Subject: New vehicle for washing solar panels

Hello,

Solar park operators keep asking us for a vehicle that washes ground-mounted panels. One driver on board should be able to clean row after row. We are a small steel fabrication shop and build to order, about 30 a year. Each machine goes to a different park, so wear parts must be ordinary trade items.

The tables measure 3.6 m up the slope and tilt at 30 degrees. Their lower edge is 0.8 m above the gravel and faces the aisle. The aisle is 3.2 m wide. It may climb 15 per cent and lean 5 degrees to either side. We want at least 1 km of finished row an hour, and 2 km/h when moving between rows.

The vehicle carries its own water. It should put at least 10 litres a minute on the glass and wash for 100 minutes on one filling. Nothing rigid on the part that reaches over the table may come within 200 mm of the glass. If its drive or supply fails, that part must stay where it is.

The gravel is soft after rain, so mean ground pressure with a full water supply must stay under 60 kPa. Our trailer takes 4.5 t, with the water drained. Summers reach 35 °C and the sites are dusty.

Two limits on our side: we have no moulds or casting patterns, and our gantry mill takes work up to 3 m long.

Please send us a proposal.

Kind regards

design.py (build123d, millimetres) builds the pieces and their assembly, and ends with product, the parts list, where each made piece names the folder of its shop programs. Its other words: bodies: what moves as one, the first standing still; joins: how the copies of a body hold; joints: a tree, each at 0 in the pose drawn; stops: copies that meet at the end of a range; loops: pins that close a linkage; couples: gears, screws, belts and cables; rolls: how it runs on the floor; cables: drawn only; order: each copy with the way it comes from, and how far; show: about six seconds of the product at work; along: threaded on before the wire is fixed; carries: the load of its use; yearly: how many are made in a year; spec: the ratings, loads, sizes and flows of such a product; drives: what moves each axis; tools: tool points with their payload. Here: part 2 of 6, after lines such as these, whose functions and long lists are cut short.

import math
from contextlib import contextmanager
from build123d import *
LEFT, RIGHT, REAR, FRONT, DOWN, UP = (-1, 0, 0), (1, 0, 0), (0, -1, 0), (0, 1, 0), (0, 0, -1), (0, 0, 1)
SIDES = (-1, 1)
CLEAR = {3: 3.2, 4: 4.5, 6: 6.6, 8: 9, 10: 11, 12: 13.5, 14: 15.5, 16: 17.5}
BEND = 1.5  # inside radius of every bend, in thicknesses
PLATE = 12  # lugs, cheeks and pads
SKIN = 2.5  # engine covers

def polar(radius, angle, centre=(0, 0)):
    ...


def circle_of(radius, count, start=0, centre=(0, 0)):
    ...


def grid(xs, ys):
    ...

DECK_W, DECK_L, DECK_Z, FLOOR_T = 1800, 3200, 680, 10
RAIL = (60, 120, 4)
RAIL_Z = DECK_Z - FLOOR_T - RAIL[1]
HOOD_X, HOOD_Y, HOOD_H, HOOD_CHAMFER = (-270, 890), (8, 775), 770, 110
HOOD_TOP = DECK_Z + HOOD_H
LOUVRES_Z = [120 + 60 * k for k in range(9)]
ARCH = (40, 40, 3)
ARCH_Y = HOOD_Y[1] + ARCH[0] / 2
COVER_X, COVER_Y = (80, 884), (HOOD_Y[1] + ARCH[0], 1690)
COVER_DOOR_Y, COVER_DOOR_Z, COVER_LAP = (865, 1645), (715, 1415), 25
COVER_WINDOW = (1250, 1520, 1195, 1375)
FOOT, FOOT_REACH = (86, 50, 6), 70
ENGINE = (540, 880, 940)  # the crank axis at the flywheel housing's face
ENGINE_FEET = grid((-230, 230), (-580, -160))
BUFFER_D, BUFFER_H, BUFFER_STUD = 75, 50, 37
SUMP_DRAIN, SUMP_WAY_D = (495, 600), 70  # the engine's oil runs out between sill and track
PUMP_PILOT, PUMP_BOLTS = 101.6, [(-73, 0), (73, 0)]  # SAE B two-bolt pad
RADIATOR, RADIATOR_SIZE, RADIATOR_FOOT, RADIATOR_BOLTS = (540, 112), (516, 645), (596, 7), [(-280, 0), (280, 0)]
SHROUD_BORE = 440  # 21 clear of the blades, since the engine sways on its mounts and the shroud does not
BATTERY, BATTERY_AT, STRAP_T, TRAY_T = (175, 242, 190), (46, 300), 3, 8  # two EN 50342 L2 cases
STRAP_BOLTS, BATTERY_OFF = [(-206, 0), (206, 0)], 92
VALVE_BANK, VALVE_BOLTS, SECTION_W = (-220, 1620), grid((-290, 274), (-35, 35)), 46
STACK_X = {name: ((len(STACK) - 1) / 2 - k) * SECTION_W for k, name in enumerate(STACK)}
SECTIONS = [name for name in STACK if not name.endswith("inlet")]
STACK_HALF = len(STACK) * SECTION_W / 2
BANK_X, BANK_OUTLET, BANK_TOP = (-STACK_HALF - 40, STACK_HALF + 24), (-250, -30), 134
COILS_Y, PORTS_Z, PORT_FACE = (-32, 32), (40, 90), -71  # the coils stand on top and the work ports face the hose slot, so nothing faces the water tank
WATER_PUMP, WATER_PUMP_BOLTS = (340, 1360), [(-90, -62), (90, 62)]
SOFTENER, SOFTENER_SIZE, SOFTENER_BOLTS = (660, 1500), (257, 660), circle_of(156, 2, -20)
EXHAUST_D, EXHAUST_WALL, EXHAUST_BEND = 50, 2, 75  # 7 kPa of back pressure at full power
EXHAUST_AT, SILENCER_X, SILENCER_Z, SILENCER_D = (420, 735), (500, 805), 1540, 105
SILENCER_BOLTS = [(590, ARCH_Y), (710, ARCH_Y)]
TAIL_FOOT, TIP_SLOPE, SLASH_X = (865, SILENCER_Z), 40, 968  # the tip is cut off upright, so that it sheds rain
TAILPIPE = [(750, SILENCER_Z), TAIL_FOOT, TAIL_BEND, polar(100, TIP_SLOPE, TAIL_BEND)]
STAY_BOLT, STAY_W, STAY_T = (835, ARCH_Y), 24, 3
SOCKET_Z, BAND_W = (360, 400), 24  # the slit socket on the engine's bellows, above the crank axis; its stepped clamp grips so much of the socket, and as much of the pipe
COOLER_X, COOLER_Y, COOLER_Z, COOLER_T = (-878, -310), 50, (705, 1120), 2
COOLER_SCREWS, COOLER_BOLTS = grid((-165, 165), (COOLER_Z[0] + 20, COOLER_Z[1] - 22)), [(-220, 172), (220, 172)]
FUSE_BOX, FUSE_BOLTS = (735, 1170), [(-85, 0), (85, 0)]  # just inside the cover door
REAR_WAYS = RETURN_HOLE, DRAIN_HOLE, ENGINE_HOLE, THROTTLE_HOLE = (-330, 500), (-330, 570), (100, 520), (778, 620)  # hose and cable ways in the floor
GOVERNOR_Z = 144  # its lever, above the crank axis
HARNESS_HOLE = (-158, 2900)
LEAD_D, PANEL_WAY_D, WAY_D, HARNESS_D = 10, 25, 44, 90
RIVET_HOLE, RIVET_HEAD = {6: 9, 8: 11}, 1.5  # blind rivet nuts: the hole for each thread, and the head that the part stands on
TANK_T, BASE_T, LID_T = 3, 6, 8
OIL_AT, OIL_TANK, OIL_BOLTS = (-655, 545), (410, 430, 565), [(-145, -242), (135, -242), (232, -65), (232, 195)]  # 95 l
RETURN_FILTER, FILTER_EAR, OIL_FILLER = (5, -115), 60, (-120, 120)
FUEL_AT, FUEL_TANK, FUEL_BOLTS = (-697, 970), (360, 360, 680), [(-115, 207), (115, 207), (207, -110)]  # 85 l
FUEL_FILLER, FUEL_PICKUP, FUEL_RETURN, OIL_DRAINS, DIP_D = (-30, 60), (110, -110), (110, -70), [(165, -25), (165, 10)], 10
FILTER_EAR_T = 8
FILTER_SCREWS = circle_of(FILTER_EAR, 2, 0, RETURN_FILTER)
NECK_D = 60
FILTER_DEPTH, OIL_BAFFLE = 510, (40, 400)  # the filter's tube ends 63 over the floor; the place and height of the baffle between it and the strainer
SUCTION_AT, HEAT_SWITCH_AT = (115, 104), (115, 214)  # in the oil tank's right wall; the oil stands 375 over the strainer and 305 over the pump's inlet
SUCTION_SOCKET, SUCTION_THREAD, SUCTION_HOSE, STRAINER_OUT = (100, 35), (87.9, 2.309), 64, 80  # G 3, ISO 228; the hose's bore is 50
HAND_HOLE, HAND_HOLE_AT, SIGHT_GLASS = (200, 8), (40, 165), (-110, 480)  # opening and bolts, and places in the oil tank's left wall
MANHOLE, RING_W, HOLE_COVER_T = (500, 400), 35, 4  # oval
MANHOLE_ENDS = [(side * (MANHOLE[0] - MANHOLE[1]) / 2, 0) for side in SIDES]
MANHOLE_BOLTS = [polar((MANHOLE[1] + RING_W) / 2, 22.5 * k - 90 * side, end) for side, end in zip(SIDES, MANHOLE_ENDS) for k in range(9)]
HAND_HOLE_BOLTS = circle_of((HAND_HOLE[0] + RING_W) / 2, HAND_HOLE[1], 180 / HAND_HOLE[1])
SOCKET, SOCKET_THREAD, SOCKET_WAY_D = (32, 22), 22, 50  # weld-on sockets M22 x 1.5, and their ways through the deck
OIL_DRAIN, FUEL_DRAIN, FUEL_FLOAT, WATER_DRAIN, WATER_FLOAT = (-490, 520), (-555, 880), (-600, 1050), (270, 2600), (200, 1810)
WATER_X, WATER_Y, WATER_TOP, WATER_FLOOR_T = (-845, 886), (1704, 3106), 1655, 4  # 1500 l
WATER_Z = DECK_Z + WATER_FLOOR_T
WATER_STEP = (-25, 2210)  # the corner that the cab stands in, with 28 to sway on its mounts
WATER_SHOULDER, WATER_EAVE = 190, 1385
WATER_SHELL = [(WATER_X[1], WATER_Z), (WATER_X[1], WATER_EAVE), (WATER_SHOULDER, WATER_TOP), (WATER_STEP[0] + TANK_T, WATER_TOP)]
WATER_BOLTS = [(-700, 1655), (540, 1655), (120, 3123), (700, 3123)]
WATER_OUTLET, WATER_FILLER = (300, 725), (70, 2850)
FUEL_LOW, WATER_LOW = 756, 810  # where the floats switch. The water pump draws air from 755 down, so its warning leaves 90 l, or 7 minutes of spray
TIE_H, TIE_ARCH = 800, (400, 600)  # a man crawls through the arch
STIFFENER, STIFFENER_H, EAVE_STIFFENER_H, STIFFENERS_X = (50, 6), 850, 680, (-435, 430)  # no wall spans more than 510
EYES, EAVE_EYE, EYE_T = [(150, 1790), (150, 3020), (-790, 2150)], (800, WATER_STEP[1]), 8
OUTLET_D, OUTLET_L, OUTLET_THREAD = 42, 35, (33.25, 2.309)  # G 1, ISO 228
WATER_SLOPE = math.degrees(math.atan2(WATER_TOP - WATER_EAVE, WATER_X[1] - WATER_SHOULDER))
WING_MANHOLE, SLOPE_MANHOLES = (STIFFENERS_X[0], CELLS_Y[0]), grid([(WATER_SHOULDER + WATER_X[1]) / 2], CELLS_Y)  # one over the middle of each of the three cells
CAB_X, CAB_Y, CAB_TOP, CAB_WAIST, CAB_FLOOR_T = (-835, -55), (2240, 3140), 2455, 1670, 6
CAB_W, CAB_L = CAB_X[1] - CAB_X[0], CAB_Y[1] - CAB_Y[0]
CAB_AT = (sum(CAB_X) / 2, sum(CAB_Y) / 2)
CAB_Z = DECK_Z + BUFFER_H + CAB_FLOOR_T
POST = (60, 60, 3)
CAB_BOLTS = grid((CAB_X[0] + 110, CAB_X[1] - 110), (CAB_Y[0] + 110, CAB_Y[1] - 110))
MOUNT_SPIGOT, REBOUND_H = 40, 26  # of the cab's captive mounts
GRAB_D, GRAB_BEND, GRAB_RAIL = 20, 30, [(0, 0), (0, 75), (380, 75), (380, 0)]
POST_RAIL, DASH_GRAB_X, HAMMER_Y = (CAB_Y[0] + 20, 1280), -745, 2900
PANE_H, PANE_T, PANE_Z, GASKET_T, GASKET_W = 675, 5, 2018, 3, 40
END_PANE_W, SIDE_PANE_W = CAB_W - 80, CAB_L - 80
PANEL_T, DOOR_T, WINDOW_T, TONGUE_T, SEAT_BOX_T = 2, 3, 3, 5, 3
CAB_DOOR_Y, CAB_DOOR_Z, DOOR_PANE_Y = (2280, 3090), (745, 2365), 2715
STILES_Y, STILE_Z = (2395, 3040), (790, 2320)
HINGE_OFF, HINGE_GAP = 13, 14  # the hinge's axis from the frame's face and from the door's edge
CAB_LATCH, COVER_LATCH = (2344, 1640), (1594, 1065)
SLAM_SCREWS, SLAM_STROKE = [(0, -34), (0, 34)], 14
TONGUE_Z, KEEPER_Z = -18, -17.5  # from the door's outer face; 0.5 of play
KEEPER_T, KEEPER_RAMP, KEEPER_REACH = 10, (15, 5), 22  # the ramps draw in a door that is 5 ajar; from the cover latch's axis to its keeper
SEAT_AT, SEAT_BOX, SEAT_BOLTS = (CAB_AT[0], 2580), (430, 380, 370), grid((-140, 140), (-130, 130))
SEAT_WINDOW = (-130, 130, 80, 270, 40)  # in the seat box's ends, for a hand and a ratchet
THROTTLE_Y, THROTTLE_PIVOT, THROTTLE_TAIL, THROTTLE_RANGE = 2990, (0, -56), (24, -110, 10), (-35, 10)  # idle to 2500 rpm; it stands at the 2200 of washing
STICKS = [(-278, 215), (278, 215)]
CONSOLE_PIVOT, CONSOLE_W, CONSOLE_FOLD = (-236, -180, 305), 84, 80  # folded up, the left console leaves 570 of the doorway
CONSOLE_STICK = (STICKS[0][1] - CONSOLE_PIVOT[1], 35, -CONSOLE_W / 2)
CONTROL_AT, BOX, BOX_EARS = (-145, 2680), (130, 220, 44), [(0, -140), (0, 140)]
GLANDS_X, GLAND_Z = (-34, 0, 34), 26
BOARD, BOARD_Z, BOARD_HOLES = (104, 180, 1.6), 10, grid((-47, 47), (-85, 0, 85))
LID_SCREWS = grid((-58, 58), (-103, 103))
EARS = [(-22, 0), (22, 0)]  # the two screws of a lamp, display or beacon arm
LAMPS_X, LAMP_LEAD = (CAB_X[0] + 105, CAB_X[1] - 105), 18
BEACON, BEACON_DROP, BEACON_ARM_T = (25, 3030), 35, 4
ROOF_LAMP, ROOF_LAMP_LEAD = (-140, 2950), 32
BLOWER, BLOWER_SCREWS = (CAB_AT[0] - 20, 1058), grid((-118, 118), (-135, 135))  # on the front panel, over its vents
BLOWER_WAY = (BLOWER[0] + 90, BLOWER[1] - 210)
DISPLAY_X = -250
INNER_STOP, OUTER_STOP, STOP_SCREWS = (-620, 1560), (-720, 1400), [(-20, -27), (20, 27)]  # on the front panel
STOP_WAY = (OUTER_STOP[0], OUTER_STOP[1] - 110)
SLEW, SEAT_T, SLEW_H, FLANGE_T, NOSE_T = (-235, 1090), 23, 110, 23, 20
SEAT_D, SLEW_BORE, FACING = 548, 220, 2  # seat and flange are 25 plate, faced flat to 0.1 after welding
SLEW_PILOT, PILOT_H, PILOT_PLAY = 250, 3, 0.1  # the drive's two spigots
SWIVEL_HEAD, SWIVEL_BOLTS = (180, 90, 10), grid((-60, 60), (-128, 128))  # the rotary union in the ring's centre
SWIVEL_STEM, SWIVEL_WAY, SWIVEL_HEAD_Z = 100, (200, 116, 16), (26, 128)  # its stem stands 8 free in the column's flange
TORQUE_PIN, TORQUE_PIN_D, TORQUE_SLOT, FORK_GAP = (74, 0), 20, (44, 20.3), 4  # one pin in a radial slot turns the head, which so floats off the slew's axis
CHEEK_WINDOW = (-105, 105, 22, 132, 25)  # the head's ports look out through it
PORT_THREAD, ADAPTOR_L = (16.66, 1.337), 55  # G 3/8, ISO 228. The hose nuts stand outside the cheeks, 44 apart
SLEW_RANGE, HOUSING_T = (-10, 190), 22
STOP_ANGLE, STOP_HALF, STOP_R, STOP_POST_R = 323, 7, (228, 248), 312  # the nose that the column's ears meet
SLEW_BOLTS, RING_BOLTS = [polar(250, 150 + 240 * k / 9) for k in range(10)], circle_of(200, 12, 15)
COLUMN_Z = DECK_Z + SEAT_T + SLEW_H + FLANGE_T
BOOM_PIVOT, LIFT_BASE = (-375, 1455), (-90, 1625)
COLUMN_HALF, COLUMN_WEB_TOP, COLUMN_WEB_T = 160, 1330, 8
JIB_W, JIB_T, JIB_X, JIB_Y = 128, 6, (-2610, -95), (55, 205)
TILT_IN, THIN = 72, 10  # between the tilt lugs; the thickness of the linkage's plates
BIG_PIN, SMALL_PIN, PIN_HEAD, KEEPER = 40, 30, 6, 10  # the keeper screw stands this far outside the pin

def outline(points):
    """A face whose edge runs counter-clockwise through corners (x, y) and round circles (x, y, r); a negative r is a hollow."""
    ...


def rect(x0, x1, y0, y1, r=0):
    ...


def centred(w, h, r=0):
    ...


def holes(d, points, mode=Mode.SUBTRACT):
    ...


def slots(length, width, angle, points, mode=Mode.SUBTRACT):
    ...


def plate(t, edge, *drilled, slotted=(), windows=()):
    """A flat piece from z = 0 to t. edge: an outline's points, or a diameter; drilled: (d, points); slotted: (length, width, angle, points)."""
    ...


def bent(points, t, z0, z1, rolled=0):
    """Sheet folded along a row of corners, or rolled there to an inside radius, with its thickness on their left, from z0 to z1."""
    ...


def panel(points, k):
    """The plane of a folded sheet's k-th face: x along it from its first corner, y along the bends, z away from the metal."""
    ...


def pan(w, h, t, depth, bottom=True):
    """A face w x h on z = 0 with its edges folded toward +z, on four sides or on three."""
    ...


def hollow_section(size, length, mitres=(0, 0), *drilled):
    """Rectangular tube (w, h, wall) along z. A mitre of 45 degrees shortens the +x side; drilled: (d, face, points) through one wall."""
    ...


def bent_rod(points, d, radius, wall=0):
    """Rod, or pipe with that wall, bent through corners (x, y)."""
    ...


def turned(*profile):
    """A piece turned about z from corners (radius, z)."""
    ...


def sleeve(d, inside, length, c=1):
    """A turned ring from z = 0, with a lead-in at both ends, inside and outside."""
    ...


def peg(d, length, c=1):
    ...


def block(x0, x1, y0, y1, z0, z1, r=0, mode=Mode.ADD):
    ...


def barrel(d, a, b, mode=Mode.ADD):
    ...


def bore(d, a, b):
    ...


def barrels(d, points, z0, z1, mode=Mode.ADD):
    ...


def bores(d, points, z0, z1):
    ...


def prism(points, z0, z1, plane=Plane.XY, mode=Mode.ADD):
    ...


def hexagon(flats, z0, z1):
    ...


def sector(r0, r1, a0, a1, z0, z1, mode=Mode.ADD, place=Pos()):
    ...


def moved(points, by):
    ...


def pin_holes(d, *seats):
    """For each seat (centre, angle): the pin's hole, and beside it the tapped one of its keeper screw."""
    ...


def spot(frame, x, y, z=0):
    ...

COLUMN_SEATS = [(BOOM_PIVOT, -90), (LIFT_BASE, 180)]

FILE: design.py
def make_cover_foot():
    return plate(FOOT[2], rect(0, FOOT[0], -FOOT[1] / 2, FOOT[1] / 2, 3), (6, [(FOOT_REACH, 0)]))


def make_pump_cover():
    section = [(COVER_X[1], DECK_Z), (COVER_X[1], HOOD_TOP), (COVER_X[0], HOOD_TOP), (COVER_X[0], DECK_Z)]
    with BuildPart() as cover:
        add(bent(section, SKIN, -COVER_Y[1], -COVER_Y[0]))
        with BuildSketch(panel(section, 0)):
            add(outline(rect(COVER_DOOR_Z[0] + COVER_LAP - DECK_Z, COVER_DOOR_Z[1] - COVER_LAP - DECK_Z, COVER_LAP - COVER_DOOR_Y[1], -COVER_LAP - COVER_DOOR_Y[0], 20)))
        extrude(amount=-SKIN, mode=Mode.SUBTRACT)
        with BuildSketch(panel(section, 2)):
            add(outline(rect(HOOD_H - 400, HOOD_H - 60, -1650, -1380, 20)))  # hose way
        extrude(amount=-SKIN, mode=Mode.SUBTRACT)
    return cover.part


def make_cover_door():
    low = [DECK_Z + z for z in LOUVRES_Z]
    louvres = [(150, 20, 20, grid([1040], low) + grid([1260, 1450], low[:6]))]
    return plate(DOOR_T, rect(*COVER_DOOR_Y, *COVER_DOOR_Z, 15), (22.5, [COVER_LATCH]), slotted=louvres, windows=[rect(*COVER_WINDOW, 12)])


def make_door_window():
    y0, y1, z0, z1 = COVER_WINDOW
    return plate(WINDOW_T, rect(y0 - 15, y1 + 15, z0 - 12, z1 + 12, 12))


def make_cooler_cover():
    w, h, z = COOLER_X[1] - COOLER_X[0], COOLER_Z[1] - COOLER_Z[0], sum(COOLER_Z) / 2
    with BuildPart() as cover:
        add(pan(w, h, COOLER_T, 85, bottom=False))
        with BuildSketch():
            for side in SIDES:
                slots(185, 14, 90 + side * 14, [(side * x, 55) for x in (150, 190)], Mode.ADD)
                slots(110, 14, 90 + side * 14, [(side * 222, 90)], Mode.ADD)
            slots(200, 14, 0, [(0, 165)], Mode.ADD)
            slots(110, 14, 0, [(0, 135)], Mode.ADD)
            slots(190, 14, 0, [(0, 105 - 26 * k) for k in range(6)], Mode.ADD)
            slots(80, 14, 90, [(30 * k, -100) for k in range(-7, 8)], Mode.ADD)
            holes(CLEAR[8], moved(COOLER_SCREWS, (0, -z)), Mode.ADD)
        extrude(amount=COOLER_T, mode=Mode.SUBTRACT)
    return cover.part


# Both pipes and their stay wear silicone paint for 600 C
DOWNPIPE = [(EXHAUST_AT[0], ENGINE[2] + SOCKET_Z[0]), (EXHAUST_AT[0], SILENCER_Z), (SILENCER_X[0] + 55, SILENCER_Z)]


def make_downpipe():
    return bent_rod(DOWNPIPE, EXHAUST_D, EXHAUST_BEND, EXHAUST_WALL)


def make_tailpipe():
    with BuildPart() as tail:
        add(bent_rod(TAILPIPE, EXHAUST_D, EXHAUST_BEND, EXHAUST_WALL))
        split(bisect_by=Plane.YZ.offset(SLASH_X), keep=Keep.BOTTOM)
    return tail.part


def make_pipe_stay():
    foot, side = HOOD_TOP + RIVET_HEAD, EXHAUST_AT[1] + EXHAUST_D / 2
    with BuildPart() as stay:
        add(bent([(side, SILENCER_Z + 18), (side, foot), (ARCH_Y + 16, foot)], STAY_T, -STAY_W / 2, STAY_W / 2))
        bore(CLEAR[8], (ARCH_Y, foot, 0), (ARCH_Y, foot + STAY_T, 0))
    return stay.part


def make_exhaust_clamp():
    pipe_r, r = EXHAUST_D / 2, EXHAUST_D / 2 + 2
    with BuildPart() as clamp:
        add(turned((0, -BAND_W), (r + 2, -BAND_W), (r + 2, 2), (r, 4), (r, BAND_W), (0, BAND_W)))
        for x in (-14, 6):
            block(x, x + 8, -r - 19, 4 - r, -BAND_W, BAND_W)
        for z in (-BAND_W / 2, BAND_W / 2):  # the screws that draw the band shut
            barrel(8, (-22, -r - 11, z), (14, -r - 11, z))
            barrel(13, (14, -r - 11, z), (22, -r - 11, z))
        add(turned((0, -BAND_W), (r, -BAND_W), (r, 0), (pipe_r, 2), (pipe_r, BAND_W), (0, BAND_W)), mode=Mode.SUBTRACT)
        block(-3, 3, -r - 3, 0, -BAND_W, BAND_W, mode=Mode.SUBTRACT)
    return clamp.part


def make_silencer():
    x0, x1 = SILENCER_X
    with BuildPart() as can:
        add(Pos(x0, 0, 0) * Rot(0, 90, 0) * peg(SILENCER_D, x1 - x0, 6))
        foot = HOOD_TOP + RIVET_HEAD - SILENCER_Z
        block(SILENCER_BOLTS[0][0] - 20, SILENCER_BOLTS[1][0] + 20, -4, ARCH_Y - EXHAUST_AT[1] + 16, foot, foot + 5)
        block(SILENCER_BOLTS[0][0] - 20, SILENCER_BOLTS[1][0] + 20, -4, 1, foot, -45)
        bore(SILENCER_D - 3, (x0 + 8, 0, 0), (x1 - 8, 0, 0))
        bore(EXHAUST_D + 0.3, (x0, 0, 0), (x1, 0, 0))
        bores(CLEAR[8], moved(SILENCER_BOLTS, (0, -EXHAUST_AT[1])), foot, foot + 5)
    return can.part


# ---- Power pack
def make_engine():
    foot, outlet = DECK_Z + BUFFER_H - ENGINE[2], (EXHAUST_AT[0] - ENGINE[0], EXHAUST_AT[1] - ENGINE[1])
    x_cable, y_cable = THROTTLE_HOLE[0] - ENGINE[0], THROTTLE_HOLE[1] - ENGINE[1]
    with BuildPart() as engine:
        block(-130, 130, -620, -95, -90, 230, 12)  # crankcase
        block(-105, 105, -590, -130, -225, -70, 25)  # sump
        barrels(24, moved([SUMP_DRAIN], (-ENGINE[0], -ENGINE[1])), -237, -220)  # its plug
        block(-100, 100, -610, -110, 215, 330, 8)  # head
        block(-72, 72, -595, -125, 305, 392, 22)  # rocker cover
        barrel(380, (0, -100, 0), (0, 0, 0))  # SAE 5 flywheel housing with its coupling
        for x in (-125, 125):  # manifolds
            barrel(70, (x, -580, 280), (x, -112, 280))
        barrels(EXHAUST_D + 18, [outlet], 280, SOCKET_Z[0] - 5)  # bellows
        barrels(EXHAUST_D + 4, [outlet], 280, SOCKET_Z[1])
        barrel(160, (150, -560, 375), (150, -230, 375))  # air cleaner
        block(120, 215, -500, -280, 60, 200, 10)  # injection pump
        barrel(12, (200, y_cable - 60, GOVERNOR_Z + 6), (x_cable, y_cable - 60, GOVERNOR_Z + 6))
        block(x_cable - 4, x_cable + 4, y_cable - 68, y_cable + 8, GOVERNOR_Z, GOVERNOR_Z + 12)  # its governor's lever
        block(200, x_cable + 12, y_cable - 45, y_cable + 10, 60, 66)  # the throttle cable's abutment
        barrel(85, (120, -200, 20), (225, -200, 20))  # oil filter
        barrel(90, (-165, -300, -20), (-165, -95, -20))  # starter
        barrel(120, (-180, -640, 150), (-180, -520, 150))  # alternator
        barrel(140, (0, -650, 0), (0, -615, 0))
        barrel(90, (0, -705, 105), (0, -615, 105))
        add([Pos(0, -688, 105) * Rot(0, 60 * k, 0) * Pos(0, 0, 115) * Rot(0, 0, 22) * Solid.make_box(80, 3, 160, Plane((-40, -1.5, -80))) for k in range(6)])  # fan
        for x, y in ENGINE_FEET:
            inner, outer = math.copysign(125, x), math.copysign(262, x)
            block(*sorted((inner, outer)), y - 32, y + 32, foot, foot + 8)
            block(*sorted((inner - math.copysign(10, x), inner + math.copysign(12, x))), y - 32, y + 32, foot, -40)
        bores(CLEAR[12], ENGINE_FEET, foot, foot + 8)
        bores(EXHAUST_D + 0.2, [outlet], *SOCKET_Z)
        block(outlet[0] - 40, outlet[0] + 40, outlet[1] - 1, outlet[1] + 1, SOCKET_Z[1] - BAND_W, SOCKET_Z[1], mode=Mode.SUBTRACT)  # the socket's slits
        bore(8, (x_cable, y_cable, 60), (x_cable, y_cable, 66))
        bore(PUMP_PILOT + 0.1, (0, 0, 0), (0, -12, 0))
        for x, z in PUMP_BOLTS:
            bore(12, (x, 0, z), (x, -24, z))
    return engine.part


def make_gear_pump():
    drop = ENGINE[2] - DECK_Z - BASE_T - SUCTION_AT[1]
    with BuildPart() as pump:
        prism([(-73, 0, 16), (0, -5, 58), (73, 0, 16), (0, 5, 58)], 0, 14)
        barrel(PUMP_PILOT, (0, 0, -9), (0, 0, 0))
        for k in range(3):  # tracks, boom, brush
            prism(centred(112, 150, 30), 45 + 104 * k, 141 + 104 * k)
            barrel(38, (-60, 0, 93 + 104 * k), (0, 0, 93 + 104 * k))
        barrel(56, (0, 0, 197), (0, drop, 197))  # common inlet, with a flanged elbow for the hose
        barrel(SUCTION_HOSE, (34, drop, 197), (-80, drop, 197))
        barrel(100, (0, 0, 14), (0, 0, 365))
        bores(CLEAR[12], PUMP_BOLTS, 0, 14)
    return pump.part


def make_radiator():
    fan, half, top = ENGINE[2] + 105 - DECK_Z, RADIATOR_SIZE[0] / 2, RADIATOR_SIZE[1]
    with BuildPart() as radiator:
        block(-half, half, -28, 28, 60, top - 55)
        for z0, z1 in ((0, 70), (top - 65, top)):
            block(-half, half, -36, 36, z0, z1, 8)
        block(-RADIATOR_FOOT[0] / 2, RADIATOR_FOOT[0] / 2, -30, 30, 0, RADIATOR_FOOT[1])
        barrel(SHROUD_BORE + 8, (0, 28, fan), (0, 100, fan))
        bore(SHROUD_BORE, (0, 36, fan), (0, 100, fan))  # fan shroud
        barrel(34, (150, 30, top - 28), (150, 85, top - 28))
        barrel(50, (150, 85, top - 50), (150, 85, top + 23))  # filler, under the hatch
        add([Solid.make_box(480, 4, 8, Plane((-240, -28, z))) for z in range(85, 570, 20)], mode=Mode.SUBTRACT)
        bores(CLEAR[10], RADIATOR_BOLTS, 0, 7)
    return radiator.part


def make_rubber_mount():
    with BuildPart() as mount:
        barrel(BUFFER_D, (0, 0, 0), (0, 0, BUFFER_H))
        barrel(12, (0, 0, -BUFFER_STUD), (0, 0, BUFFER_H + BUFFER_STUD))
    return mount.part


def make_cab_mount():
    r, spigot = BUFFER_D / 2, MOUNT_SPIGOT / 2
    return turned((8.25, -FLOOR_T), (spigot, -FLOOR_T), (spigot, 0), (r, 0), (r, BUFFER_H), (8.25, BUFFER_H))


def make_rebound_pad():
    """Its steel washer is wider than the deck's hole, and draws up on the mount's steel sleeve."""
    r = BUFFER_D / 2
    return turned((8.25, 0), (r - 5, 0), (r - 5, REBOUND_H - 6), (r, REBOUND_H - 6), (r, REBOUND_H), (8.25, REBOUND_H))


def make_battery():
    w, l, h = BATTERY
    with BuildPart() as battery:
        block(-w / 2, w / 2, -l / 2, l / 2, 0, h, 3)
        barrels(18, [(0, -95), (0, 95)], h, h + 18)
    return battery.part


def make_terminal_fuse():
    with BuildPart() as fuse:
        block(-16, 16, -16, 46, 0, 28, 3)
        bore(18, (0, 0, 0), (0, 0, 18))
    return fuse.part


def make_battery_tray():
    a, b = BATTERY[0] / 2 + 0.3, BATTERY[1] / 2 + 0.3
    return plate(TRAY_T, centred(446, 2 * b + 36, 10), (CLEAR[10], STRAP_BOLTS), windows=[rect(side * BATTERY_OFF - a, side * BATTERY_OFF + a, -b, b) for side in SIDES])


def make_battery_strap():
    x, top = BATTERY_OFF + BATTERY[0] / 2 + STRAP_T + 1.5, BATTERY[2] + STRAP_T - TRAY_T
    section = [(STRAP_BOLTS[1][0] + 18, STRAP_T), (x, STRAP_T), (x, top), (-x, top), (-x, STRAP_T), (STRAP_BOLTS[0][0] - 18, STRAP_T)]
    with BuildPart() as strap:
        add(bent(section, STRAP_T, -30, 30))
        for bolt, _ in STRAP_BOLTS:
            bore(CLEAR[10], (bolt, 0, 0), (bolt, STRAP_T, 0))
    return strap.part


def make_fuse_box():
    with BuildPart() as box:
        block(-100, 100, -20, 20, 0, 7)
        block(-70, 70, -50, 50, 0, 90, 5)
        barrel(36, (-35, 0, 90), (-35, 0, 104))
        block(-40, -30, -26, 26, 104, 122, 3)  # master switch
        bores(CLEAR[10], FUSE_BOLTS, 0, 7)
    return box.part


def make_valve_bank():
    spools, inlets = [STACK_X[name] for name in SECTIONS], [x for name, x in STACK_X.items() if name not in SECTIONS]
    coils = [*grid(spools, COILS_Y), (STACK_X["brush inlet"], COILS_Y[1])]  # two to a spool; the last sends the brush's oil to the tracks
    with BuildPart() as bank:
        block(BANK_X[0] - 38, BANK_X[1] + 38, -52, 52, 0, 7)
        block(*BANK_X, -48, 48, 5, 100)
        for x in STACK_X.values():
            block(x - 22, x + 22, -55, 55, 12, 118)
        barrels(38, coils, 118, 163)
        barrels(22, coils, 163, 175)  # end nuts with manual overrides
        block(-STACK_HALF, STACK_HALF, -11, 11, 118, 140)  # the coils' plug rail
        for x, z in grid(spools, PORTS_Z):
            barrel(24, (x, 0, z), (x, PORT_FACE, z))
        barrels(28, grid(inlets, COILS_Y[:1]), 118, BANK_TOP)  # a mid-inlet shuts the gallery before it, and has its own relief
        barrels(36, [BANK_OUTLET], 90, BANK_TOP)  # G 1 return
        bores(CLEAR[10], VALVE_BOLTS, 0, 7)
    return bank.part


def make_water_pump():
    with BuildPart() as pump:
        block(-106, 106, -80, 80, 0, 7)
        block(-60, 60, -35, 35, 5, 60)
        barrel(150, (-70, 0, 120), (40, 0, 120))
        barrel(80, (40, 0, 120), (165, 0, 120))  # its gear motor
        barrel(64, (-40, 0, WATER_OUTLET[1] - DECK_Z), (-40, 120, WATER_OUTLET[1] - DECK_Z))  # strainer
        barrel(30, (-40, 0, 120), (-40, 0, 225))
        bores(CLEAR[10], WATER_PUMP_BOLTS, 0, 7)
    return pump.part


def make_softener():
    r, h = SOFTENER_SIZE[0] / 2, SOFTENER_SIZE[1]
    with BuildPart() as vessel:
        add(turned((0, 0), (r, 0), (r, h - 130), (r - 20, h - 80), (40, h - 50), (40, h), (0, h)))
        prism([(*p, 18) for p in SOFTENER_BOLTS], 0, 7)
        bores(CLEAR[10], SOFTENER_BOLTS, 0, 7)
    return vessel.part


def make_oil_cooler():
    half, top = (COOLER_X[1] - COOLER_X[0]) / 2 - 8, COOLER_Z[1] - DECK_Z - 8
    with BuildPart() as cooler:
        block(-half, half, 0, 145, 0, top)
        block(-half + 25, half - 25, 0, 30, 70, top - 30, mode=Mode.SUBTRACT)  # the core lies back in its frame
        block(-half, half, 145, 192, 0, 7)
        barrel(340, (0, 145, 230), (0, 185, 230))
        barrel(110, (0, 185, 230), (0, 220, 230))  # fan and its motor
        barrels(34, [(-195, 115), (195, 115)], top, top + 18)
        bores(CLEAR[10], COOLER_BOLTS, 0, 7)
        for x, z in COOLER_SCREWS:
            bore(8, (x, 0, z - DECK_Z), (x, 18, z - DECK_Z))
    return cooler.part


# ---- Tanks
def tank_wall(size, *drilled):
    """Two sides of a tank. drilled: (d, (y, z)) in its left side."""
    a, b = size[0] / 2, size[1] / 2
    with BuildPart() as wall:
        add(bent([(-a, b - TANK_T), (-a, -b), (a, -b)], TANK_T, 0, size[2]))
        for d, point in drilled:
            bore(d, (-a, *point), (TANK_T - a, *point))
    return wall.part


def make_oil_tank_wall():
    """It stands turned half round."""
    return tank_wall(OIL_TANK, *[(thread + 1, (-y, z)) for thread, (y, z) in ((SUCTION_THREAD[0], SUCTION_AT), (SOCKET_THREAD, HEAT_SWITCH_AT))])


def make_oil_service_wall():
    return tank_wall(OIL_TANK, (HAND_HOLE[0], HAND_HOLE_AT), (SOCKET_THREAD + 1, SIGHT_GLASS))


def make_oil_baffle():
    """The return oil goes round its left end, by the hand hole, or over its top."""
    half = OIL_TANK[0] / 2 - TANK_T
    return plate(TANK_T, [(90 - half, 0), (half - 20, 0), (half, 20), (half, OIL_BAFFLE[1]), (90 - half, OIL_BAFFLE[1])])


def make_hand_hole_ring():
    return plate(PLATE, HAND_HOLE[0] + 2 * RING_W, (HAND_HOLE[0], [(0, 0)]), (8, HAND_HOLE_BOLTS))


def make_hand_hole_gasket():
    return plate(GASKET_T, HAND_HOLE[0] + 2 * RING_W, (HAND_HOLE[0], [(0, 0)]), (CLEAR[8], HAND_HOLE_BOLTS))


def make_hand_hole_cover():
    return plate(HOLE_COVER_T, HAND_HOLE[0] + 2 * RING_W, (CLEAR[8], HAND_HOLE_BOLTS))


def oval(rim=0):
    return [(*end, MANHOLE[1] / 2 + rim) for end in MANHOLE_ENDS]


def make_manhole_ring():
    return plate(PLATE, oval(RING_W), (8, MANHOLE_BOLTS), windows=[oval()])


def make_manhole_gasket():
    return plate(GASKET_T, oval(RING_W), (CLEAR[8], MANHOLE_BOLTS), windows=[oval()])


def make_manhole_cover():
    return plate(HOLE_COVER_T, oval(RING_W), (CLEAR[8], MANHOLE_BOLTS))


def make_tank_socket():
    return sleeve(SOCKET[0], SOCKET_THREAD, SOCKET[1])


def screw_plug():
    """The origin is under its collar."""
    barrel(SOCKET_THREAD, (0, 0, -14), (0, 0, 0))
    barrel(27, (0, 0, 0), (0, 0, 4))


def wired_plug():
    screw_plug()
    hexagon(24, 4, 12)
    barrel(12, (0, 0, 12), (0, 0, 28))


def make_drain_plug():
    with BuildPart() as plug:
        screw_plug()
        hexagon(19, 4, 12)
    return plug.part


def make_sight_glass():
    with BuildPart() as glass:
        screw_plug()
        hexagon(27, 4, 10)
        bore(16, (0, 0, 8), (0, 0, 10))
    return glass.part


def float_switch(level):
    """It is screwed up into a tank's floor."""
    reach = level - DECK_Z + SOCKET[1]
    with BuildPart() as switch:
        wired_plug()
        barrel(8, (0, 0, -reach - 22), (0, 0, -14))
        barrel(18, (0, 0, -reach - 14), (0, 0, 14 - reach))
    return switch.part


def make_float_switch():
    return float_switch(FUEL_LOW)


def make_long_float_switch():
    return float_switch(WATER_LOW)


def make_heat_switch():
    with BuildPart() as switch:
        wired_plug()
        barrel(10, (0, 0, -50), (0, 0, -14))
    return switch.part


def make_suction_socket():
    return sleeve(SUCTION_SOCKET[0], SUCTION_THREAD[0], SUCTION_SOCKET[1])


def make_suction_strainer():
    """The origin is under its collar."""
    with BuildPart() as strainer:
        barrel(80, (0, 0, -260), (0, 0, 0))
        barrel(SUCTION_THREAD[0], (0, 0, -28), (0, 0, 0))
        barrel(SUCTION_SOCKET[0], (0, 0, 0), (0, 0, 6))
        hexagon(80, 6, 24)
        barrel(SUCTION_HOSE, (0, 0, 24), (0, 0, STRAINER_OUT))  # hose tail and clip
        bore(50, (0, 0, -250), (0, 0, STRAINER_OUT))
    return strainer.part


def make_oil_tank_base():
    a, b = OIL_TANK[0] / 2, OIL_TANK[1] / 2
    return plate(BASE_T, rect(-a - 6, a + 45, -b - 45, b + 6, 8), (CLEAR[10], OIL_BOLTS), (SOCKET_THREAD + 1, moved([OIL_DRAIN], (-OIL_AT[0], -OIL_AT[1]))))


def make_oil_tank_lid():
    return plate(LID_T, centred(*OIL_TANK[:2], 7), (80, [RETURN_FILTER]), (8, FILTER_SCREWS), (NECK_D - 6, [OIL_FILLER]), (DIP_D + 0.3, OIL_DRAINS))


def make_fuel_tank_wall():
    return tank_wall(FUEL_TANK)


def make_fuel_tank_base():
    a, b = FUEL_TANK[0] / 2, FUEL_TANK[1] / 2
    edge = [(-a - 6, -b - 6), (a + 45, -b - 6), (a + 45, -85), (a + 6, -45), (a + 6, b + 45), (-a - 6, b + 45)]
    return plate(BASE_T, edge, (CLEAR[10], FUEL_BOLTS), (SOCKET_THREAD + 1, moved([FUEL_DRAIN, FUEL_FLOAT], (-FUEL_AT[0], -FUEL_AT[1]))))


def make_fuel_tank_lid():
    return plate(LID_T, centred(*FUEL_TANK[:2], 7), (NECK_D - 6, [FUEL_FILLER]), (DIP_D + 0.3, [FUEL_PICKUP, FUEL_RETURN]))


def dip_pipe(depth):
    r = DIP_D / 2
    return turned((r - 1.5, -depth), (r, -depth), (r, 0), (11, 0), (11, 10), (r, 10), (r, 30), (r - 1.5, 30))


def make_long_dip_pipe():
    return dip_pipe(FUEL_TANK[2] - 20)


def make_short_dip_pipe():
    return dip_pipe(300)


def make_filler():
    r = NECK_D / 2
    return turned((r - 3, 0), (r, 0), (r, 20), (r + 8, 20), (r + 8, 36), (r + 3, 41), (0, 41), (0, 30), (r - 3, 30))


def make_oil_filter():
    with BuildPart() as unit:
        add(turned((0, -220), (22, -220), (22, -FILTER_DEPTH), (24, -FILTER_DEPTH), (24, -220), (39, -220), (39, 0), (46, 0), (46, 72), (50, 72), (50, 88), (40, 96), (14, 96), (14, 108), (0, 108)))
        prism([(*p, 14) for p in circle_of(FILTER_EAR, 2)], 0, FILTER_EAR_T)
        barrel(56, (0, 0, 42), (0, -64, 42))
        bores(CLEAR[8], circle_of(FILTER_EAR, 2), 0, FILTER_EAR_T)
    return unit.part

def make_water_floor():
    (x0, x1), (y0, y1), (xs, ys) = WATER_X, WATER_Y, WATER_STEP
    ears = [p for x, y in WATER_BOLTS[:2] for p in ((x - 45, y0 - 6), (x, y + 3, 17), (x + 45, y0 - 6))]
    edge = [(x0 - 6, y0 - 6), *ears, (x1 + 6, y0 - 6), (x1 + 6, y1 + 32), (xs - 6, y1 + 32), (xs - 6, ys + 6), (x0 - 6, ys + 6)]
    return plate(WATER_FLOOR_T, edge, (CLEAR[10], WATER_BOLTS), (SOCKET_THREAD + 1, [WATER_DRAIN, WATER_FLOAT]))


def make_water_rear_wall():
    return plate(TANK_T, [*WATER_SHELL[:3], (WATER_X[0], WATER_TOP), (WATER_X[0], WATER_Z)], (32, [WATER_OUTLET]))


def make_water_front_wall():
    return plate(TANK_T, [*WATER_SHELL[:3], (WATER_STEP[0], WATER_TOP), (WATER_STEP[0], WATER_Z)])


def make_water_step_wall():
    return plate(TANK_T, rect(WATER_X[0], WATER_STEP[0] + TANK_T, WATER_Z, WATER_TOP))


def make_water_inner_wall():
    return plate(TANK_T, rect(WATER_STEP[1], WATER_Y[1] - TANK_T, WATER_Z, WATER_TOP))


def on_slope(x, y):
    return Pos(x, y, WATER_TOP - (x - WATER_SHOULDER) * math.tan(math.radians(WATER_SLOPE))) * Rot(0, WATER_SLOPE, 0)


def cut_manhole(place):
    """place is in the machine's frame; the tank's sheets are drawn in (x, z)."""
    prism(oval(), -TANK_T, 0, Plane(Rot(-90, 0, 0) * place), Mode.SUBTRACT)


def make_water_shell():
    with BuildPart() as shell:
        add(bent(WATER_SHELL, TANK_T, TANK_T - WATER_Y[1], -TANK_T - WATER_Y[0]))
        bore(NECK_D - 6, (WATER_FILLER[0], WATER_TOP, -WATER_FILLER[1]), (WATER_FILLER[0], WATER_TOP - TANK_T, -WATER_FILLER[1]))
        for point in SLOPE_MANHOLES:
            cut_manhole(on_slope(*point))
    return shell.part


def make_water_wing():
    with BuildPart() as wing:
        add(bent([WATER_SHELL[-1], (WATER_X[0], WATER_TOP), (WATER_X[0], WATER_Z)], TANK_T, TANK_T - WATER_STEP[1], -TANK_T - WATER_Y[0]))
        cut_manhole(Pos(*WING_MANHOLE, WATER_TOP))
    return wing.part


def make_baffle():
    x0, x1 = WATER_STEP[0] + TANK_T, WATER_X[1] - TANK_T
    edge = [(x0, WATER_Z + 70), (x0 + 70, WATER_Z), (x1 - 70, WATER_Z), (x1, WATER_Z + 70), (x1, WATER_EAVE - 60), (WATER_SHOULDER, WATER_TOP - 80), (x0, WATER_TOP - 80)]
    return plate(TANK_T, edge, (260, grid((210, 620), [1020])))


def make_long_tie():
    length, r = WATER_STEP[1] - WATER_Y[0] - 2 * TANK_T, TIE_ARCH[0] / 2
    return plate(TANK_T, [(0, 0), (length / 2 - r, 0), (length / 2, TIE_ARCH[1] - r, -r), (length / 2 + r, 0), (length, 0), (length, TIE_H), (0, TIE_H)])


def stiffener(height):
    deep, t = STIFFENER
    return plate(t, [(0, 0), (deep, 0), (deep, height - 80), (10, height), (0, height)])


def make_wall_stiffener():
    return stiffener(STIFFENER_H)


def make_eave_stiffener():
    return stiffener(EAVE_STIFFENER_H)


def make_outlet_socket():
    with BuildPart() as socket:
        add(peg(OUTLET_D, OUTLET_L))
        bore(OUTLET_THREAD[0], (0, 0, 0), (0, 0, OUTLET_L))
    return socket.part


def make_stop_cock():
    with BuildPart() as cock:
        barrel(OUTLET_THREAD[0], (0, 0, -18), (0, 0, 0))
        hexagon(41, 0, 14)
        barrel(48, (0, 0, 14), (0, 0, 62))
        barrel(25, (0, 0, 62), (0, 0, 100))  # hose tail
        barrel(16, (0, 0, 38), (0, 40, 38))
        block(-8, 8, 38, 52, 6, 70, 3)  # butterfly handle
        bore(21, (0, 0, -18), (0, 0, 100))
    return cock.part


def make_lifting_eye():
    return plate(EYE_T, [(-42, 0), (42, 0), (0, 32, 24)], (24, [(0, 32)]))


# ---- Cab
def make_cab_floor():
    return plate(CAB_FLOOR_T, rect(*CAB_X, *CAB_Y, 6), (CLEAR[16], CAB_BOLTS), (6, moved(BOX_EARS, CONTROL_AT)), (HARNESS_D, [HARNESS_HOLE]))


def make_cab_post():
    return hollow_section(POST, CAB_TOP - CAB_Z)


END_RAIL_L, SIDE_RAIL_L = CAB_W - 2 * POST[0], CAB_L - 2 * POST[0]


def make_end_header():
    lamps = [(RAIL[0] / 2, 0, x + dx - CAB_X[0] - POST[0]) for x in LAMPS_X for dx, _ in EARS]
    leads = [(LEAD_D, (side, 0, 0), [(side * RAIL[0] / 2, y, x - CAB_X[0] - POST[0]) for x in LAMPS_X for y in (-LAMP_LEAD, LAMP_LEAD)]) for side in SIDES]
    return hollow_section(RAIL, END_RAIL_L, (0, 0), (RIVET_HOLE[6], RIGHT, lamps), *leads)


def make_side_header():
    return hollow_section(RAIL, SIDE_RAIL_L)


def make_beacon_header():
    z = CAB_Y[1] - POST[0] - BEACON[1]
    leads = [(LEAD_D, (side, 0, 0), [(side * RAIL[0] / 2, 0, z)]) for side in SIDES]
    return hollow_section(RAIL, SIDE_RAIL_L, (0, 0), (RIVET_HOLE[6], RIGHT, [(RAIL[0] / 2, 0, z + dy) for dy, _ in EARS]), *leads)


def make_rear_waist_rail():
    return hollow_section(POST, END_RAIL_L)


def make_side_waist_rail():
    screws = [(-POST[0] / 2, 0, y - CAB_Y[0] - POST[0] + dy) for y in (HAMMER_Y, THROTTLE_Y) for dy, _ in EARS]
    return hollow_section(POST, SIDE_RAIL_L, (0, 0), (RIVET_HOLE[6], LEFT, screws))


def make_grab_rail():
    return bent_rod(GRAB_RAIL, GRAB_D, GRAB_BEND)


def make_dash_rail():
    screws = [(-POST[0] / 2, 0, CAB_X[1] - POST[0] - DISPLAY_X + dx) for dx, _ in EARS]
    return hollow_section(POST, END_RAIL_L, (0, 0), (RIVET_HOLE[6], LEFT, screws))


def make_roof():
    x, y = ROOF_LAMP[0] - CAB_AT[0], CAB_AT[1] - ROOF_LAMP[1]
    with BuildPart() as roof:
        add(pan(CAB_W + 24, CAB_L + 24, SKIN, 30))
        bores(CLEAR[10], [(x, y)], 0, SKIN)
        bores(16.5, [(x, y + ROOF_LAMP_LEAD)], 0, SKIN)
    return roof.part


def make_rear_panel():
    return plate(PANEL_T, rect(CAB_X[0] + 20, CAB_X[1] - 20, CAB_Z, CAB_WAIST))


def make_front_panel():
    screws = moved(STOP_SCREWS, INNER_STOP) + moved([(-x, z) for x, z in STOP_SCREWS], OUTER_STOP)
    vents = (200, 10, 0, [(BLOWER[0], BLOWER[1] + 24 * (k - 4.5)) for k in range(10)])
    return plate(PANEL_T, rect(CAB_X[0] + 20, CAB_X[1] - 20, CAB_Z, CAB_WAIST), (CLEAR[4], screws), (CLEAR[6], moved(BLOWER_SCREWS, BLOWER)),
                 (PANEL_WAY_D, [STOP_WAY, BLOWER_WAY]), slotted=[vents])


def make_side_panel():
    return plate(PANEL_T, rect(CAB_Y[0] + 20, CAB_Y[1] - 20, CAB_Z, CAB_WAIST))


def gasket(w):
    return plate(GASKET_T, centred(w, PANE_H, 20), windows=[centred(w - 2 * GASKET_W, PANE_H - 2 * GASKET_W, 25)])


def make_end_gasket():
    return gasket(END_PANE_W)


def make_side_gasket():
    return gasket(SIDE_PANE_W)


def make_end_pane():
    return plate(PANE_T, centred(END_PANE_W, PANE_H, 20))


def make_side_pane():
    return plate(PANE_T, centred(SIDE_PANE_W, PANE_H, 20))


def make_cab_door():
    a, b = END_PANE_W / 2 - GASKET_W, PANE_H / 2 - GASKET_W
    (y, z), vents = CAB_LATCH, (250, 10, 0, [(DOOR_PANE_Y, 1400 + 24 * k) for k in range(10)])  # the blower's air leaves here
    return plate(DOOR_T, rect(*CAB_DOOR_Y, *CAB_DOOR_Z, 15), (CLEAR[6], moved(SLAM_SCREWS, CAB_LATCH)), slotted=[vents],
                 windows=[rect(DOOR_PANE_Y - a, DOOR_PANE_Y + a, PANE_Z - b, PANE_Z + b, 25), rect(y - 12, y + 22, z - 21, z + 21, 3)])


def make_door_stile():
    return hollow_section(ARCH, STILE_Z[1] - STILE_Z[0])


def make_hinge_post():
    with BuildPart() as half:
        barrel(20, (0, 0, -45), (0, 0, 0))
        barrel(12, (0, 0, 0), (0, 0, 46))
        barrel(20, (0, 0, 45.2), (0, 0, 65))  # disc springs and detent cam; the leaf can't lift off
        block(0, 28, -HINGE_OFF, -4, -45, 0)
        block(2, 16, -4, 30, -30, 0)
        block(2, 16, 11, 30, 0, 20)  # the stop at 90 degrees
    return half.part


def make_hinge_leaf():
    with BuildPart() as half:
        barrel(20, (0, 0, 0), (0, 0, 45))
        block(-45, 0, DOOR_T - HINGE_OFF, 2, 0, 45)
        bore(12.1, (0, 0, 0), (0, 0, 45))
    return half.part


def make_latch_housing():
    with BuildPart() as housing:
        add(turned((6.05, -17), (11, -17), (11, 0), (16, 0), (16, 6), (6.05, 6)))
        sector(5, 13, -15, 105, 2, 6, Mode.SUBTRACT)  # the quarter turn ends in this recess
    return housing.part


def make_latch_handle():
    with BuildPart() as handle:
        barrel(12, (0, 0, TONGUE_Z), (0, 0, 8))
        barrel(26, (0, 0, 6), (0, 0, 20))
        block(-7, 7, -38, 38, 14, 28, 4)
        sector(5, 12.5, -15, 15, 2.5, 7)
        block(-4, 4, -4, 4, TONGUE_Z - TONGUE_T + 0.3, TONGUE_Z)
        bore(6, (0, 0, TONGUE_Z - TONGUE_T), (0, 0, -9))
    return handle.part


def make_latch_tongue():
    return plate(TONGUE_T, [(0, 0, 11), (24, 0, 9)], windows=[centred(8.3, 8.3)])


def make_slam_case():
    with BuildPart() as case:
        block(-28, 28, -45, 45, -40, -DOOR_T)
        block(-8 - SLAM_STROKE, 28, -10.1, 10.1, -34.1, TONGUE_Z + 0.1, mode=Mode.SUBTRACT)
        block(-4 - SLAM_STROKE, 8, -6.1, 6.1, -40, 0, mode=Mode.SUBTRACT)
        bores(6, SLAM_SCREWS, -16, -DOOR_T)
    return case.part


def make_slam_bolt():
    """Sprung toward +x. Its bevel rides over the keeper when the door is pushed shut."""
    with BuildPart() as bolt:
        prism([(-8, -34), (26, -34), (42, -20), (42, TONGUE_Z), (-8, TONGUE_Z)], -10, 10, Plane.XZ)
        block(-4, 8, -6, 6, -56, 6)
        block(-4, 8, -18, 18, 4, 36, 3)  # outside grip
        block(-240, 8, -10, 10, -56, -50)
        barrel(20, (-240, -50, -53), (-240, 50, -53))  # inside handle, ahead of the folded console
    return bolt.part


def make_latch_keeper():
    (run, rise), back = KEEPER_RAMP, -DOOR_T - SKIN
    return plate(KEEPER_T, [(-10 - run, KEEPER_Z + rise), (-10, KEEPER_Z), (10, KEEPER_Z), (10 + run, KEEPER_Z + rise), (10 + run, back), (-10 - run, back)])


def make_seat_box():
    w, l, h = SEAT_BOX
    with BuildPart() as box:
        add(bent([(w / 2, 0), (w / 2, h), (-w / 2, h), (-w / 2, 0)], SEAT_BOX_T, -l / 2, l / 2))
        for x, z in SEAT_BOLTS:
            bore(CLEAR[8], (x, h, z), (x, h - SEAT_BOX_T, z))
    return box.part


def make_seat_box_end():
    r = BEND * SEAT_BOX_T
    x, y = SEAT_BOX[0] / 2 - SEAT_BOX_T, SEAT_BOX[2] - SEAT_BOX_T
    return plate(SEAT_BOX_T, [(-x, 0), (x, 0), (x - r, y - r, r), (r - x, y - r, r)], windows=[rect(*SEAT_WINDOW)])


CONSOLE_HINGE = Location(Plane(CONSOLE_PIVOT, x_dir=FRONT, z_dir=RIGHT))


def make_seat():
    x, y = STICKS[1]
    with BuildPart() as seat:
        block(-170, 170, -160, 160, 0, 80)  # suspension with the seat switch
        block(-225, 225, -190, 250, 60, 160, 35)
        block(-220, 220, -255, -150, 100, 720, 40)
        block(-125, 125, -245, -165, 680, 900, 35)
        block(-258, -200, -150, -85, 85, 165, 8)  # the lap belt's reel and buckle
        block(200, 240, -135, -100, 90, 215, 6)
        block(x - CONSOLE_W / 2, x + CONSOLE_W / 2, -200, y + 45, 270, 340, 12)
        block(CONSOLE_PIVOT[0] + 0.1, x, -195, -155, 285, 325)
        add(CONSOLE_HINGE * turned((0, -CONSOLE_W - 4), (16, -CONSOLE_W - 4), (16, -CONSOLE_W - 0.1), (12, -CONSOLE_W - 0.1), (12, 5), (0, 5)))
        sector(11, 24, -10, 10, -10, 1, place=CONSOLE_HINGE)  # the console's stop
        bores(8, SEAT_BOLTS, 0, 18)
        bores(12, STICKS[1:], 270, 340)
    return seat.part


def make_console():
    x, y, z = CONSOLE_STICK
    with BuildPart() as console:
        block(-30, x + 45, -y, y, -CONSOLE_W, 0, 6)
        bore(24.1, (0, 0, 0), (0, 0, -CONSOLE_W))
        sector(10, 24.5, -10 - CONSOLE_FOLD, 10, -10.5, 0, Mode.SUBTRACT)
        bore(12, (x, -y, z), (x, y, z))
    return console.part


def make_joystick():
    return turned((0, -16), (6, -16), (6, 0), (29, 0), (29, 8), (20, 22), (24, 30), (10, 52), (10, 70), (19, 90), (17, 135), (23, 160), (14, 176), (0, 178))


def ear(reach):
    """The foot of a small fitting: two screws on the origin, and a tongue toward -y."""
    prism(rect(-32, 32, -reach, 10, 4), 0, 5)
    bores(CLEAR[6], EARS, 0, 5)


def make_work_lamp():
    with BuildPart() as lamp:
        ear(24)
        block(-8, 8, -34, -12, 0, 40)
        block(-48, 48, -118, -28, 14, 72, 12)
    return lamp.part


def make_display():
    with BuildPart() as display:
        ear(24)
        block(-8, 8, -50, -12, 0, 70)
        block(-95, 95, -165, -35, 60, 96, 8)
    return display.part


def make_roof_lamp():
    with BuildPart() as lamp:
        prism(rect(-20, 70, -ROOF_LAMP_LEAD - 14, 20, 8), 0, 18)
        barrel(96, (45, -34, 62), (45, 34, 62))
        barrel(16, (0, -ROOF_LAMP_LEAD, -14), (0, -ROOF_LAMP_LEAD, 0))  # gland
        bore(10, (0, 0, 0), (0, 0, 16))
    return lamp.part


def make_escape_hammer():
    with BuildPart() as hammer:
        ear(24)
        block(-12, 12, -170, -14, 0, 24, 4)
        barrel(20, (-35, -155, 14), (35, -155, 14))
    return hammer.part


def make_throttle_base():
    pivot, (x, y, z) = Pos(*THROTTLE_PIVOT), THROTTLE_TAIL
    with BuildPart() as base:
        ear(24)
        barrels(72, [THROTTLE_PIVOT], 0, 20)
        barrel(14, (x, y + 40, z), THROTTLE_TAIL)  # the cable's adjuster
        add(pivot * turned((0, 5.9), (9.1, 5.9), (9.1, 10.1), (5.05, 10.1), (5.05, 20), (0, 20)), mode=Mode.SUBTRACT)
        sector(19.5, 28.5, 80 + THROTTLE_RANGE[0], 100 + THROTTLE_RANGE[1], 14, 20, Mode.SUBTRACT, pivot)  # the lever's travel ends in this recess
    return base.part


def make_throttle_lever():
    with BuildPart() as lever:
        add(turned((0, 6), (9, 6), (9, 10), (5, 10), (5, 20), (30, 20), (30, 26), (16, 30), (0, 30)))  # spindle and friction disc
        sector(20, 28, 80, 100, 14.5, 21)
        block(-7, 7, 0, 125, 22, 28)
        block(-12, 12, 115, 165, 13, 37, 8)  # grip
    return lever.part


def make_blower():
    with BuildPart() as blower:
        prism(centred(260, 300, 10), 0, 56)
        prism(centred(210, 240, 10), 0, 12, mode=Mode.SUBTRACT)
        add([Solid.make_box(210, 10, 4, Plane((-105, y - 5, 52))) for y in range(-110, 111, 20)], mode=Mode.SUBTRACT)  # the filter's grille
        bores(6, BLOWER_SCREWS, 0, 14)
    return blower.part


def make_stop_base():
    with BuildPart() as base:
        prism(centred(68, 68, 5), 0, 27)
        prism(centred(63, 63, 3), 2.5, 27, mode=Mode.SUBTRACT)
        bores(CLEAR[4], grid(*zip(*STOP_SCREWS)), 0, 2.5)
        barrel(24, (0, -56, 13.5), (0, -33, 13.5))  # M20 gland
    return base.part


def make_stop_lid():
    with BuildPart() as lid:
        prism(centred(68, 68, 5), 27, 53)
        prism(centred(63, 63, 3), 27, 50.5, mode=Mode.SUBTRACT)
    return lid.part


def make_stop_button():
    return turned((0, 53), (14.75, 53), (14.75, 64), (9, 64), (9, 73), (20, 73), (20, 83), (14, 90), (0, 92))


def make_hood_stop():
    return turned((0, -45), (9, -45), (9, -16), (11, -16), (11, 0), (14.75, 0), (14.75, 11), (9, 11), (9, 20), (20, 20), (20, 30), (14, 37), (0, 39))


def make_beacon_arm():
    out = BEACON[0] - CAB_X[1] - RIVET_HEAD
    with BuildPart() as arm:
        add(bent([(0, 18), (0, -BEACON_DROP), (out + 35, -BEACON_DROP)], BEACON_ARM_T, -36, 36))
        for z, _ in EARS:
            bore(CLEAR[6], (0, 0, z), (BEACON_ARM_T, 0, z))
        bore(LEAD_D + 6, (0, 0, 0), (BEACON_ARM_T, 0, 0))
        bore(CLEAR[10], (out, -BEACON_DROP, 0), (out, BEACON_ARM_T - BEACON_DROP, 0))
    return arm.part


def make_beacon():
    return turned((5, 0), (30, 0), (58, 22), (58, 42), (52, 44), (48, 108), (38, 120), (0, 124), (0, 16), (5, 16))


def make_control_box():
    w, l, h = BOX
    with BuildPart() as box:
        prism(centred(w, l, 7), 0, h)
        prism(centred(40, l + 80, 8), 0, 5)
        prism(centred(w - 6, l - 6, 4), 3, h, mode=Mode.SUBTRACT)
        barrels(12, LID_SCREWS, 0, h)
        barrels(7, BOARD_HOLES, 0, BOARD_Z)
        for x, end in grid(GLANDS_X, SIDES):
            barrel(28, (x, end * l / 2, GLAND_Z), (x, end * (l / 2 + 18), GLAND_Z))
            bore(20, (x, end * (l / 2 - 3), GLAND_Z), (x, end * (l / 2 + 18), GLAND_Z))
        bores(4, LID_SCREWS, h - 12, h)
        bores(3, BOARD_HOLES, 3, BOARD_Z)
        bores(CLEAR[6], BOX_EARS, 0, 5)
    return box.part


def make_control_lid():
    return plate(4, centred(*BOX[:2], 7), (CLEAR[4], LID_SCREWS))


def make_control_board():
    return plate(BOARD[2], centred(*BOARD[:2]), (CLEAR[3], BOARD_HOLES))


# ---- Column and boom
def make_slew_housing():
    with BuildPart() as housing:
        add(turned((110, -PILOT_H), (SLEW_PILOT / 2 - 1, -PILOT_H), (SLEW_PILOT / 2, 1 - PILOT_H), (SLEW_PILOT / 2, 0), (272, 0), (272, HOUSING_T), (225, HOUSING_T),
                   (225, 85), (150.2, 85), (150.2, 20), (110, 20)))
        barrel(100, (-140, 235, 55), (140, 235, 55))  # worm
        block(-140, 140, 170, 235, 10, 84)
        barrel(88, (-330, 235, 55), (-140, 235, 55))  # orbital motor
        barrels(24, [(-305, 235), (-265, 235)], 55, 112)
        bores(CLEAR[16], SLEW_BOLTS, 0, HOUSING_T)
        add(turned((150.2, 85), (226, 85), (226, SLEW_H), (150.2, SLEW_H)), mode=Mode.SUBTRACT)
    return housing.part


def make_slew_ring():
    with BuildPart() as ring:
        add(turned((110, 20), (150, 20), (150, 85.5), (222, 85.5), (222, SLEW_H), (SLEW_PILOT / 2, SLEW_H), (SLEW_PILOT / 2, SLEW_H + PILOT_H - 1),
                   (SLEW_PILOT / 2 - 1, SLEW_H + PILOT_H), (110, SLEW_H + PILOT_H)))
        bores(16, RING_BOLTS, SLEW_H - 23, SLEW_H)
    return ring.part


def column_flange_blank(stock=FACING):
    with BuildPart() as flange:
        with BuildSketch(Plane.XY.offset(-stock)):
            Circle(225)
            for first in (STOP_ANGLE + STOP_HALF - SLEW_RANGE[0], STOP_ANGLE - STOP_HALF - SLEW_RANGE[1] - 20):  # the ears that end the slew
                Polygon((0, 0), polar(STOP_R[1], first), polar(STOP_R[1], first + 20), align=None)
            add(outline(centred(*SWIVEL_WAY)), mode=Mode.SUBTRACT)  # it drops over the rotary union's head
        extrude(amount=FLANGE_T + stock)
    return flange.part


def make_column_flange():
    with BuildPart() as flange:
        add(column_flange_blank(0))
        bore(SLEW_PILOT + PILOT_PLAY, (0, 0, 0), (0, 0, PILOT_H + 1))
        bores(CLEAR[16], RING_BOLTS, 0, FLANGE_T)
    return flange.part


SWIVEL_Z = DECK_Z - FLOOR_T
SWIVEL_NECK, SWIVEL_TOP = (COLUMN_Z + z - SWIVEL_Z for z in SWIVEL_HEAD_Z)
SWIVEL_INLETS = {**{(name, b): (44 * k - 66, 30 * b - 205) for k, name in enumerate(("jib", "tilt", "lift", "brush")) for b in (0, 1)}, "water": (66, -238)}


def head_port(k, side):
    """The k-th place in the two staggered rows on the near (-1) or far face of the rotary union's head."""
    return Location(Plane((22 * k - 77, side * SWIVEL_HEAD[1] / 2, SWIVEL_NECK + 26 + 50 * (k % 2)), x_dir=RIGHT, z_dir=(0, side, 0)))


SWIVEL_OUTLETS = [*(head_port(k, -1) for k in range(8)), head_port(6, 1)]  # jib, brush, tilt and lift; water
SWIVEL_PLUGS = dict(zip(("inclinometers", "camera", "head"), (head_port(k, 1) for k in (1, 2, 3))))


def make_swivel_body():
    with BuildPart() as body:
        prism(centred(230, 290, 20), -7, 0)
        prism(centred(190, 140, 12), -260, -7)
        for x, z in SWIVEL_INLETS.values():
            barrel(22, (x, 0, z), (x, 84, z))
        barrel(20, (0, 0, RAIL_Z - PLATE - SWIVEL_Z), (110, 0, RAIL_Z - PLATE - SWIVEL_Z))  # the slip ring's plug
        bore(SWIVEL_STEM + 0.1, (0, 0, -250), (0, 0, 0))
        bore(112, (0, 0, -250), (0, 0, -239.9))
        bores(CLEAR[10], SWIVEL_BOLTS, -7, 0)
    return body.part


def make_swivel_core():
    with BuildPart() as core:
        barrel(SWIVEL_STEM, (0, 0, -250), (0, 0, SWIVEL_NECK))
        barrel(110, (0, 0, -250), (0, 0, -240))  # retaining washer
        prism(centred(*SWIVEL_HEAD), SWIVEL_NECK, SWIVEL_TOP)
        add(Pos(*TORQUE_PIN, SWIVEL_TOP - 6) * peg(TORQUE_PIN_D, 32, 5))
        for plug in SWIVEL_PLUGS.values():
            barrel(18, spot(plug, 0, 0), spot(plug, 0, 0, 5))
        for outlet in SWIVEL_OUTLETS:
            bore(PORT_THREAD[0], spot(outlet, 0, 0), spot(outlet, 0, 0, -16))
    return core.part


def make_port_adaptor():
    with BuildPart() as adaptor:
        barrel(PORT_THREAD[0], (0, 0, -12), (0, 0, ADAPTOR_L))
        hexagon(22, 0, 10)
        hexagon(22, ADAPTOR_L - 20, ADAPTOR_L)  # the hose's nut
    return adaptor.part


def make_torque_fork():
    web, half = COLUMN_HALF - COLUMN_WEB_T, JIB_W / 2
    return plate(THIN, [(web, -half), (web, half), (web - 40, half), (TORQUE_PIN[0] - 12, 0, 28), (web - 40, -half)], slotted=[(*TORQUE_SLOT, 0, [TORQUE_PIN])])


def make_column_cheek():
    x = SLEW[0]
    edge = [(x - COLUMN_HALF - 8, COLUMN_Z), (x + COLUMN_HALF + 8, COLUMN_Z), (x + COLUMN_HALF + 8, 1180), (-28, 1380), (*LIFT_BASE, 62), (-365, 1600, 40), (*BOOM_PIVOT, 68), (x - COLUMN_HALF - 8, 1180)]
    window = [(x + dx, COLUMN_Z + dz, r) for dx, dz, r in rect(*CHEEK_WINDOW)]
    return plate(PLATE, edge, *pin_holes(BIG_PIN, *COLUMN_SEATS), windows=[window])


def make_column_web():
    return plate(COLUMN_WEB_T, rect(-JIB_W / 2, JIB_W / 2, COLUMN_Z, COLUMN_WEB_TOP))
